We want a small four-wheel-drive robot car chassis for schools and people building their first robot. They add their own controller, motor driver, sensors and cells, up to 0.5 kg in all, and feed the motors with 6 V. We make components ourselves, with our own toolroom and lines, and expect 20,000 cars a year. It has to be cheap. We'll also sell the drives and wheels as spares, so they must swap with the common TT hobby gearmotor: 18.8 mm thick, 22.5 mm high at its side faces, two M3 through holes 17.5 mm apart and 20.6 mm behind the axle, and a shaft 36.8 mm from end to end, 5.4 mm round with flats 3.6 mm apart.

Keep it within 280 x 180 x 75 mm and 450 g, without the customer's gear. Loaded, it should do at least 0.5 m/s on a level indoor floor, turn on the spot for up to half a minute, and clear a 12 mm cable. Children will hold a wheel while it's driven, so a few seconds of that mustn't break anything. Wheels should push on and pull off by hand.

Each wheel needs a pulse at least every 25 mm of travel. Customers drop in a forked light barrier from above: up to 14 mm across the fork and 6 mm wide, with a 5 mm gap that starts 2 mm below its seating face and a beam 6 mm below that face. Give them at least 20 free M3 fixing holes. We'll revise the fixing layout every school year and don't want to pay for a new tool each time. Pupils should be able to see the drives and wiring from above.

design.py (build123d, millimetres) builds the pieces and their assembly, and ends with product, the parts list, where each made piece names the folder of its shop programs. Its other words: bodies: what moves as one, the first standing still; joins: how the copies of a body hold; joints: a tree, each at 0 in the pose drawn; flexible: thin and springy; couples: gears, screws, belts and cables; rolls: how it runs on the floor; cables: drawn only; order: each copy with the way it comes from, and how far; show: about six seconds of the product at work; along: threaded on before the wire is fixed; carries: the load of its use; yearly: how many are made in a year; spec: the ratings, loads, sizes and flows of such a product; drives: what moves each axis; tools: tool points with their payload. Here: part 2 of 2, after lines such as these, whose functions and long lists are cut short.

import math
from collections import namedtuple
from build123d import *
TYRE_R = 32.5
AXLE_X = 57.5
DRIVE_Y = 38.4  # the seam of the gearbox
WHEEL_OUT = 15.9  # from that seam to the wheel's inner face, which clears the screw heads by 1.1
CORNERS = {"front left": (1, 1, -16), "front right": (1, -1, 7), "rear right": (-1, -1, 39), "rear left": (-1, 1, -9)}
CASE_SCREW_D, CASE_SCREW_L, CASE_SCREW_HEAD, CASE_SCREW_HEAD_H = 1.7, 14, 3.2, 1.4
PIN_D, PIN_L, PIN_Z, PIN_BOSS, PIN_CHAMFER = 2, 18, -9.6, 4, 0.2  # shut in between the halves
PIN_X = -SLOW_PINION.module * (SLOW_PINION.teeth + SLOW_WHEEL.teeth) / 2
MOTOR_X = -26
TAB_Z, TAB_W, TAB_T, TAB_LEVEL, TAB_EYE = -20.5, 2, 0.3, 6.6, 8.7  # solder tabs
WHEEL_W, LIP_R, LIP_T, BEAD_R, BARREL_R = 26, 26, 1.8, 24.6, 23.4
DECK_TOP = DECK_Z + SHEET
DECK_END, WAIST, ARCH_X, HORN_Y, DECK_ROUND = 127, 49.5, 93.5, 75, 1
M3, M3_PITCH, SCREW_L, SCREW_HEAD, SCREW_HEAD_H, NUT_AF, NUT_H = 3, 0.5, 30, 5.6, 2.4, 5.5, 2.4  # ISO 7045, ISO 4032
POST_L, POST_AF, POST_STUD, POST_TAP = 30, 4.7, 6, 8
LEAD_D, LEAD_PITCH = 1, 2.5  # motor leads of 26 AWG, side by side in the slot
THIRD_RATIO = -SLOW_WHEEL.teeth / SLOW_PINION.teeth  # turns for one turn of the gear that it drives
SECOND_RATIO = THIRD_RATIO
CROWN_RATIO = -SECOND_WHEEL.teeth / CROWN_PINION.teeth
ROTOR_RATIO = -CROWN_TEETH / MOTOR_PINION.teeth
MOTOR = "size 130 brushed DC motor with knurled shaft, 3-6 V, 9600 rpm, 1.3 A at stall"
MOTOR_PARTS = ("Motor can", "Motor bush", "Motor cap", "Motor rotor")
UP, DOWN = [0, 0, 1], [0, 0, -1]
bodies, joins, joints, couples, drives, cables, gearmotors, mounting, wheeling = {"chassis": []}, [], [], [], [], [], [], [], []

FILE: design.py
for n, (corner, (end, side, _)) in enumerate(CORNERS.items(), 1):
    odd, even = 2 * n - 1, 2 * n  # the copies of what each drive has twice
    coils = [f"Motor coil-{3 * n - k}" for k in range(3)]
    outward, inward, to_nose, to_middle = [0, side, 0], [0, -side, 0], [end, 0, 0], [-end, 0, 0]
    on_axle, on_pin = [end * AXLE_X, side * DRIVE_Y, TYRE_R], [end * (AXLE_X + PIN_X), side * DRIVE_Y, TYRE_R]
    wheel_joint, third_joint, second_joint, crown_joint, rotor_joint = (f"{corner} {part}" for part in ("wheel", "third gear", "second gear", "crown gear", "rotor"))
    bodies |= {
        wheel_joint: [f"{piece}-{n}" for piece in ("Output gear", "Shaft core", "Disc shaft", "Encoder disc", "Rim", "Tyre")],
        third_joint: [f"Third gear-{n}"],
        second_joint: [f"Second gear-{n}"],
        crown_joint: [f"Crown gear-{n}"],
        rotor_joint: [f"Motor rotor-{n}", f"Motor pinion-{n}", *coils],
    }
    # Core and motor shaft are knurled in their presses. Disc and rim are keyed by the flats, grip by their crush ribs and barbs, and pull off by hand
    # The tyre has no catch: its beads are stretched over the rim's lips, and drive by their grip
    joins += [[f"{a}-{n}", f"{b}-{n}", how] for a, b, how in (
        ("Shaft core", "Disc shaft", "press"), ("Output gear", "Shaft core", "press"), ("Motor pinion", "Motor rotor", "press"),
        ("Encoder disc", "Disc shaft", "press"), ("Rim", "Output gear", "press"), ("Tyre", "Rim", "snap"), ("Strap", "Inner case", "snap"), ("Strap", "Outer case", "snap"))]
    joints += [{"name": name, "type": "hinge", "on": "chassis", "moves": name, "at": at, "axis": axis} for name, at, axis in (
        (wheel_joint, on_axle, [0, 1, 0]), (third_joint, on_pin, [0, 1, 0]), (second_joint, on_axle, [0, 1, 0]), (crown_joint, on_pin, [0, 1, 0]),
        (rotor_joint, [end * (AXLE_X + MOTOR_X), side * DRIVE_Y, TYRE_R], [end * side, 0, 0]))]
    couples += [{"follows": follows, "drive": drive, "ratio": ratio, "between": [f"{a}-{n}", f"{b}-{n}"]} for follows, drive, ratio, a, b in (
        (third_joint, wheel_joint, THIRD_RATIO, "Third gear", "Output gear"), (second_joint, third_joint, SECOND_RATIO, "Second gear", "Third gear"),
        (crown_joint, second_joint, CROWN_RATIO, "Crown gear", "Second gear"), (rotor_joint, crown_joint, ROTOR_RATIO, "Motor pinion", "Crown gear"))]
    drives.append({"joint": wheel_joint, "by": [f"Motor can-{n}", f"Motor rotor-{n}"], "rated": 0.026, "peak": 0.118, "speed": 1200, "brake": False})

    # Two leads from the motor's tabs rise through the side tab's slot; red on plus runs the car forward.
    # Each is 150 long, with a tinned end for the driver's screw terminal, and is drawn as far as the top of the deck
    tab_x, tab_y = AXLE_X + MOTOR_X + TAB_Z, DRIVE_Y + TAB_LEVEL
    bend, upper_x, lower_x = 4 * LEAD_D, 1.5 * LEAD_PITCH, 0.5 * LEAD_PITCH
    loop_y, loop_z, lying_z = tab_y + bend, TYRE_R + TAB_EYE - bend, DECK_TOP + LEAD_D
    upper = [((tab_x, tab_y, TYRE_R + TAB_EYE), (0, 1, 0)), ((upper_x + 2 * bend, loop_y, loop_z), (0, 0, -1)), ((upper_x + bend, loop_y, loop_z - bend), (-1, 0, 0)),
             ((upper_x, loop_y, loop_z), (0, 0, 1))]
    lower = [((tab_x, tab_y, TYRE_R - TAB_EYE), (0, 1, 0)), ((tab_x - bend, loop_y, TYRE_R - TAB_EYE + bend / 2), (-1, 0, 0.7)),
             ((lower_x, loop_y, loop_z - bend / 2), (0, 0, 1))]
    for way, lane, colour in zip((upper, lower), (upper_x, lower_x), ("red", "black")[::end]):
        way += [((lane, loop_y, lying_z - bend), (0, 0, 1)), ((lane, loop_y - bend, lying_z), (0, -1, 0))]
        cables.append({"d": LEAD_D, "finish": f"{colour} plastic", "through": [["chassis", [end * x, side * y, z], [end * u, side * v, w]] for (x, y, z), (u, v, w) in way]})

    motor_parts = [f"{piece}-{n}" for piece in MOTOR_PARTS] + [f"{piece}-{k}" for piece in ("Motor magnet", "Motor brush") for k in (odd, even)] + coils
    gearmotors.append({"group": f"{corner} gearmotor", "steps": [
        {"put": [f"Inner case-{n}"]},
        *[{"put": [f"{piece}-{n}"], "from": outward, "travel": 35} for piece in ("Gear pin", "Disc shaft", "Shaft core", "Crown gear", "Second gear", "Third gear", "Output gear", "Outer case")],
        {"put": [f"Case screw-{odd}", f"Case screw-{even}"], "from": inward, "travel": 20},
        {"group": f"{corner} motor", "steps": [{"put": motor_parts}, {"put": [f"Motor pinion-{n}"], "from": to_nose, "travel": 10}]},
        {"put": [f"@{corner} motor"], "from": to_middle, "travel": 30},
        {"put": [f"Strap-{n}"], "from": to_middle, "travel": 30},
        {"put": [f"Encoder disc-{n}"], "from": inward, "travel": 10}]})
    mounting += [
        {"put": [f"Bracket-{odd}"], "from": UP, "travel": 35},
        {"put": [f"@{corner} gearmotor"], "from": DOWN, "travel": 35},
        {"put": [f"Bracket-{even}"], "from": outward, "travel": 30},
        {"put": [f"Motor screw-{odd}", f"Motor screw-{even}"], "from": outward, "travel": 35},
        {"put": [f"Nut-{odd}", f"Nut-{even}"], "from": inward, "travel": 10}]
    wheeling += [
        {"group": f"{corner} wheel", "steps": [{"put": [f"Rim-{n}"]}, {"put": [f"Tyre-{n}"], "from": outward, "travel": 30}]},
        {"put": [f"@{corner} wheel"], "from": outward, "travel": 30}]

WHEELS = [f"{corner} wheel" for corner in CORNERS]

product = {
    "name": "Four-wheel-drive robot car chassis",
    "yearly": 20000,
    "pieces": {
        "Deck": {"folder": "deck", "material": "PETG", "finish": "clear"},
        "Bracket": {"folder": "bracket", "material": "PETG", "finish": "black plastic"},
        "Encoder disc": {"folder": "encoder_disc", "material": "acetal (POM)", "finish": "black plastic"},
        "Rim": {"folder": "rim", "material": "ABS", "finish": "#e3c414 plastic"},
        "Tyre": {"folder": "tyre", "material": "rubber NR", "finish": "black rubber"},
        "Inner case": {"folder": "inner_case", "material": "ABS", "finish": "#ecd23c plastic"},
        "Outer case": {"folder": "outer_case", "material": "ABS", "finish": "#ecd23c plastic"},
        "Strap": {"folder": "strap", "material": "TPU", "finish": "clear", "flexible": True},
        "Motor pinion": {"folder": "motor_pinion", "material": "acetal (POM)", "finish": "white plastic"},
        "Crown gear": {"folder": "crown_gear", "material": "PA6", "finish": "white plastic"},
        "Second gear": {"folder": "second_gear", "material": "acetal (POM)", "finish": "white plastic"},
        "Third gear": {"folder": "third_gear", "material": "PA6", "finish": "white plastic"},
        "Output gear": {"folder": "output_gear", "material": "acetal (POM)", "finish": "white plastic"},
        "Disc shaft": {"folder": "disc_shaft", "material": "acetal (POM)", "finish": "white plastic"},
        "Shaft core": {"folder": "shaft_core", "material": "bolt steel 23MnB4", "finish": "nickel steel"},
        "Gear pin": {"bought": f"ISO2338 {PIN_D}x{PIN_L}"},
        "Case screw": {"bought": f"TAPPING {CASE_SCREW_D}x{CASE_SCREW_L}"},
        "Motor screw": {"bought": f"ISO7045 M3x{SCREW_L}"},  # plain, and tightened by hand; no thread lock, which could craze PETG and ABS
        "Nut": {"bought": "ISO4032 M3"},
        "Post": {"bought": f"brass hexagon spacer M3 x {POST_L}, male-female, with locking patch", "material": "brass C360", "finish": "brass", "grams": 4.7, "threads": [
            {"male": True, "d": M3, "pitch": M3_PITCH, "from": [0, 0, 0], "to": [0, 0, POST_STUD]},
            {"male": False, "d": M3, "pitch": M3_PITCH, "from": [0, 0, -POST_L], "to": [0, 0, POST_TAP - POST_L]}]},
        "Motor can": {"bought": MOTOR, "material": "steel DC01", "finish": "zinc steel", "grams": 5.5},
        "Motor bush": {"bought": MOTOR, "material": "sintered bronze", "finish": "bronze", "grams": 0.2},
        "Motor magnet": {"bought": MOTOR, "material": "ferrite", "finish": "dark grey paint", "grams": 2},
        "Motor cap": {"bought": MOTOR, "material": "PA6", "finish": "#1c5c9c plastic", "grams": 0.9},
        "Motor brush": {"bought": MOTOR, "material": "phosphor bronze", "finish": "copper", "grams": 0.1},
        "Motor rotor": {"bought": MOTOR, "material": "electrical steel M400-50A", "finish": "steel", "grams": 5},
        "Motor coil": {"bought": MOTOR, "material": "copper", "finish": "copper", "grams": 0.6},
    },
    "bodies": bodies,
    "joins": joins,
    "joints": joints,
    "couples": couples,
    "drives": drives,
    "rolls": {"along": [1, 0, 0], "wheels": [[wheel, f"Tyre-{n}"] for n, wheel in enumerate(WHEELS, 1)]},
    "tools": [{"on": "Deck-1", "at": [0, 0, DECK_TOP], "payload_kg": 0.5}],
    "carries": [{"on": ["Deck-1"], "newtons": 5}],
    # Rail, outside: 6 V from four AA cells through the switch, which stops all four drives; 0.6 A running free, 1.6 A at the rated torque, 5.2 A at most.
    # Each motor: 1.3 A at stall, from an H-bridge channel of its own (1.5 A) through a red and a black 26 AWG lead (2.2 A). There is no brake.
    # No fuse in the rail can tell one stalled motor from four at work: each motor needs a resettable fuse in one lead, which carries 0.6 A for half a minute and trips at stall; its rating is to be found by test.
    # The encoder discs are passive: the buyer's light barriers stand in the deck's cross openings, and count 10 pulses a turn.
    "cables": cables,
    # The output gear is pressed on to a gauge, 36.8 over both shaft ends, and the gears are greased before the outer case goes on.
    # The leads are soldered to each gearmotor on the bench, and pushed through the slot once it is mounted.
    # The drives are mounted with the deck upside down: the brackets stand on their heads in a nest, and each gearmotor lies between them by its weight.
    # The screws are turned, to 0.15 N m, not the nuts. The nut next to the deck slides in on one flat, 0.1 clear and 0.2 with the screw's play.
    # The deck only stops it while the free-running screw enters; once it seats, the friction of its face (0.1 N m) bears the thread's torque (0.05 N m).
    "order": [
        *gearmotors,
        {"put": ["Deck-1"]},
        *mounting,
        {"put": ["Post-1", "Post-2"], "from": DOWN, "travel": 40},
        {"put": ["Nut-9", "Nut-10"], "from": UP, "travel": 10},
        *wheeling,
    ],
    "show": [{"move": {"roll": 300}, "seconds": 2}, {"move": {"roll": -120}, "seconds": 2.5}, {"move": {"roll": 0}, "seconds": 1.5}],
    "spec": {"size": [2 * DECK_END, 2 * (DRIVE_Y + WHEEL_OUT + WHEEL_W), 2 * TYRE_R], "grams": 375, "volts": 6},
}
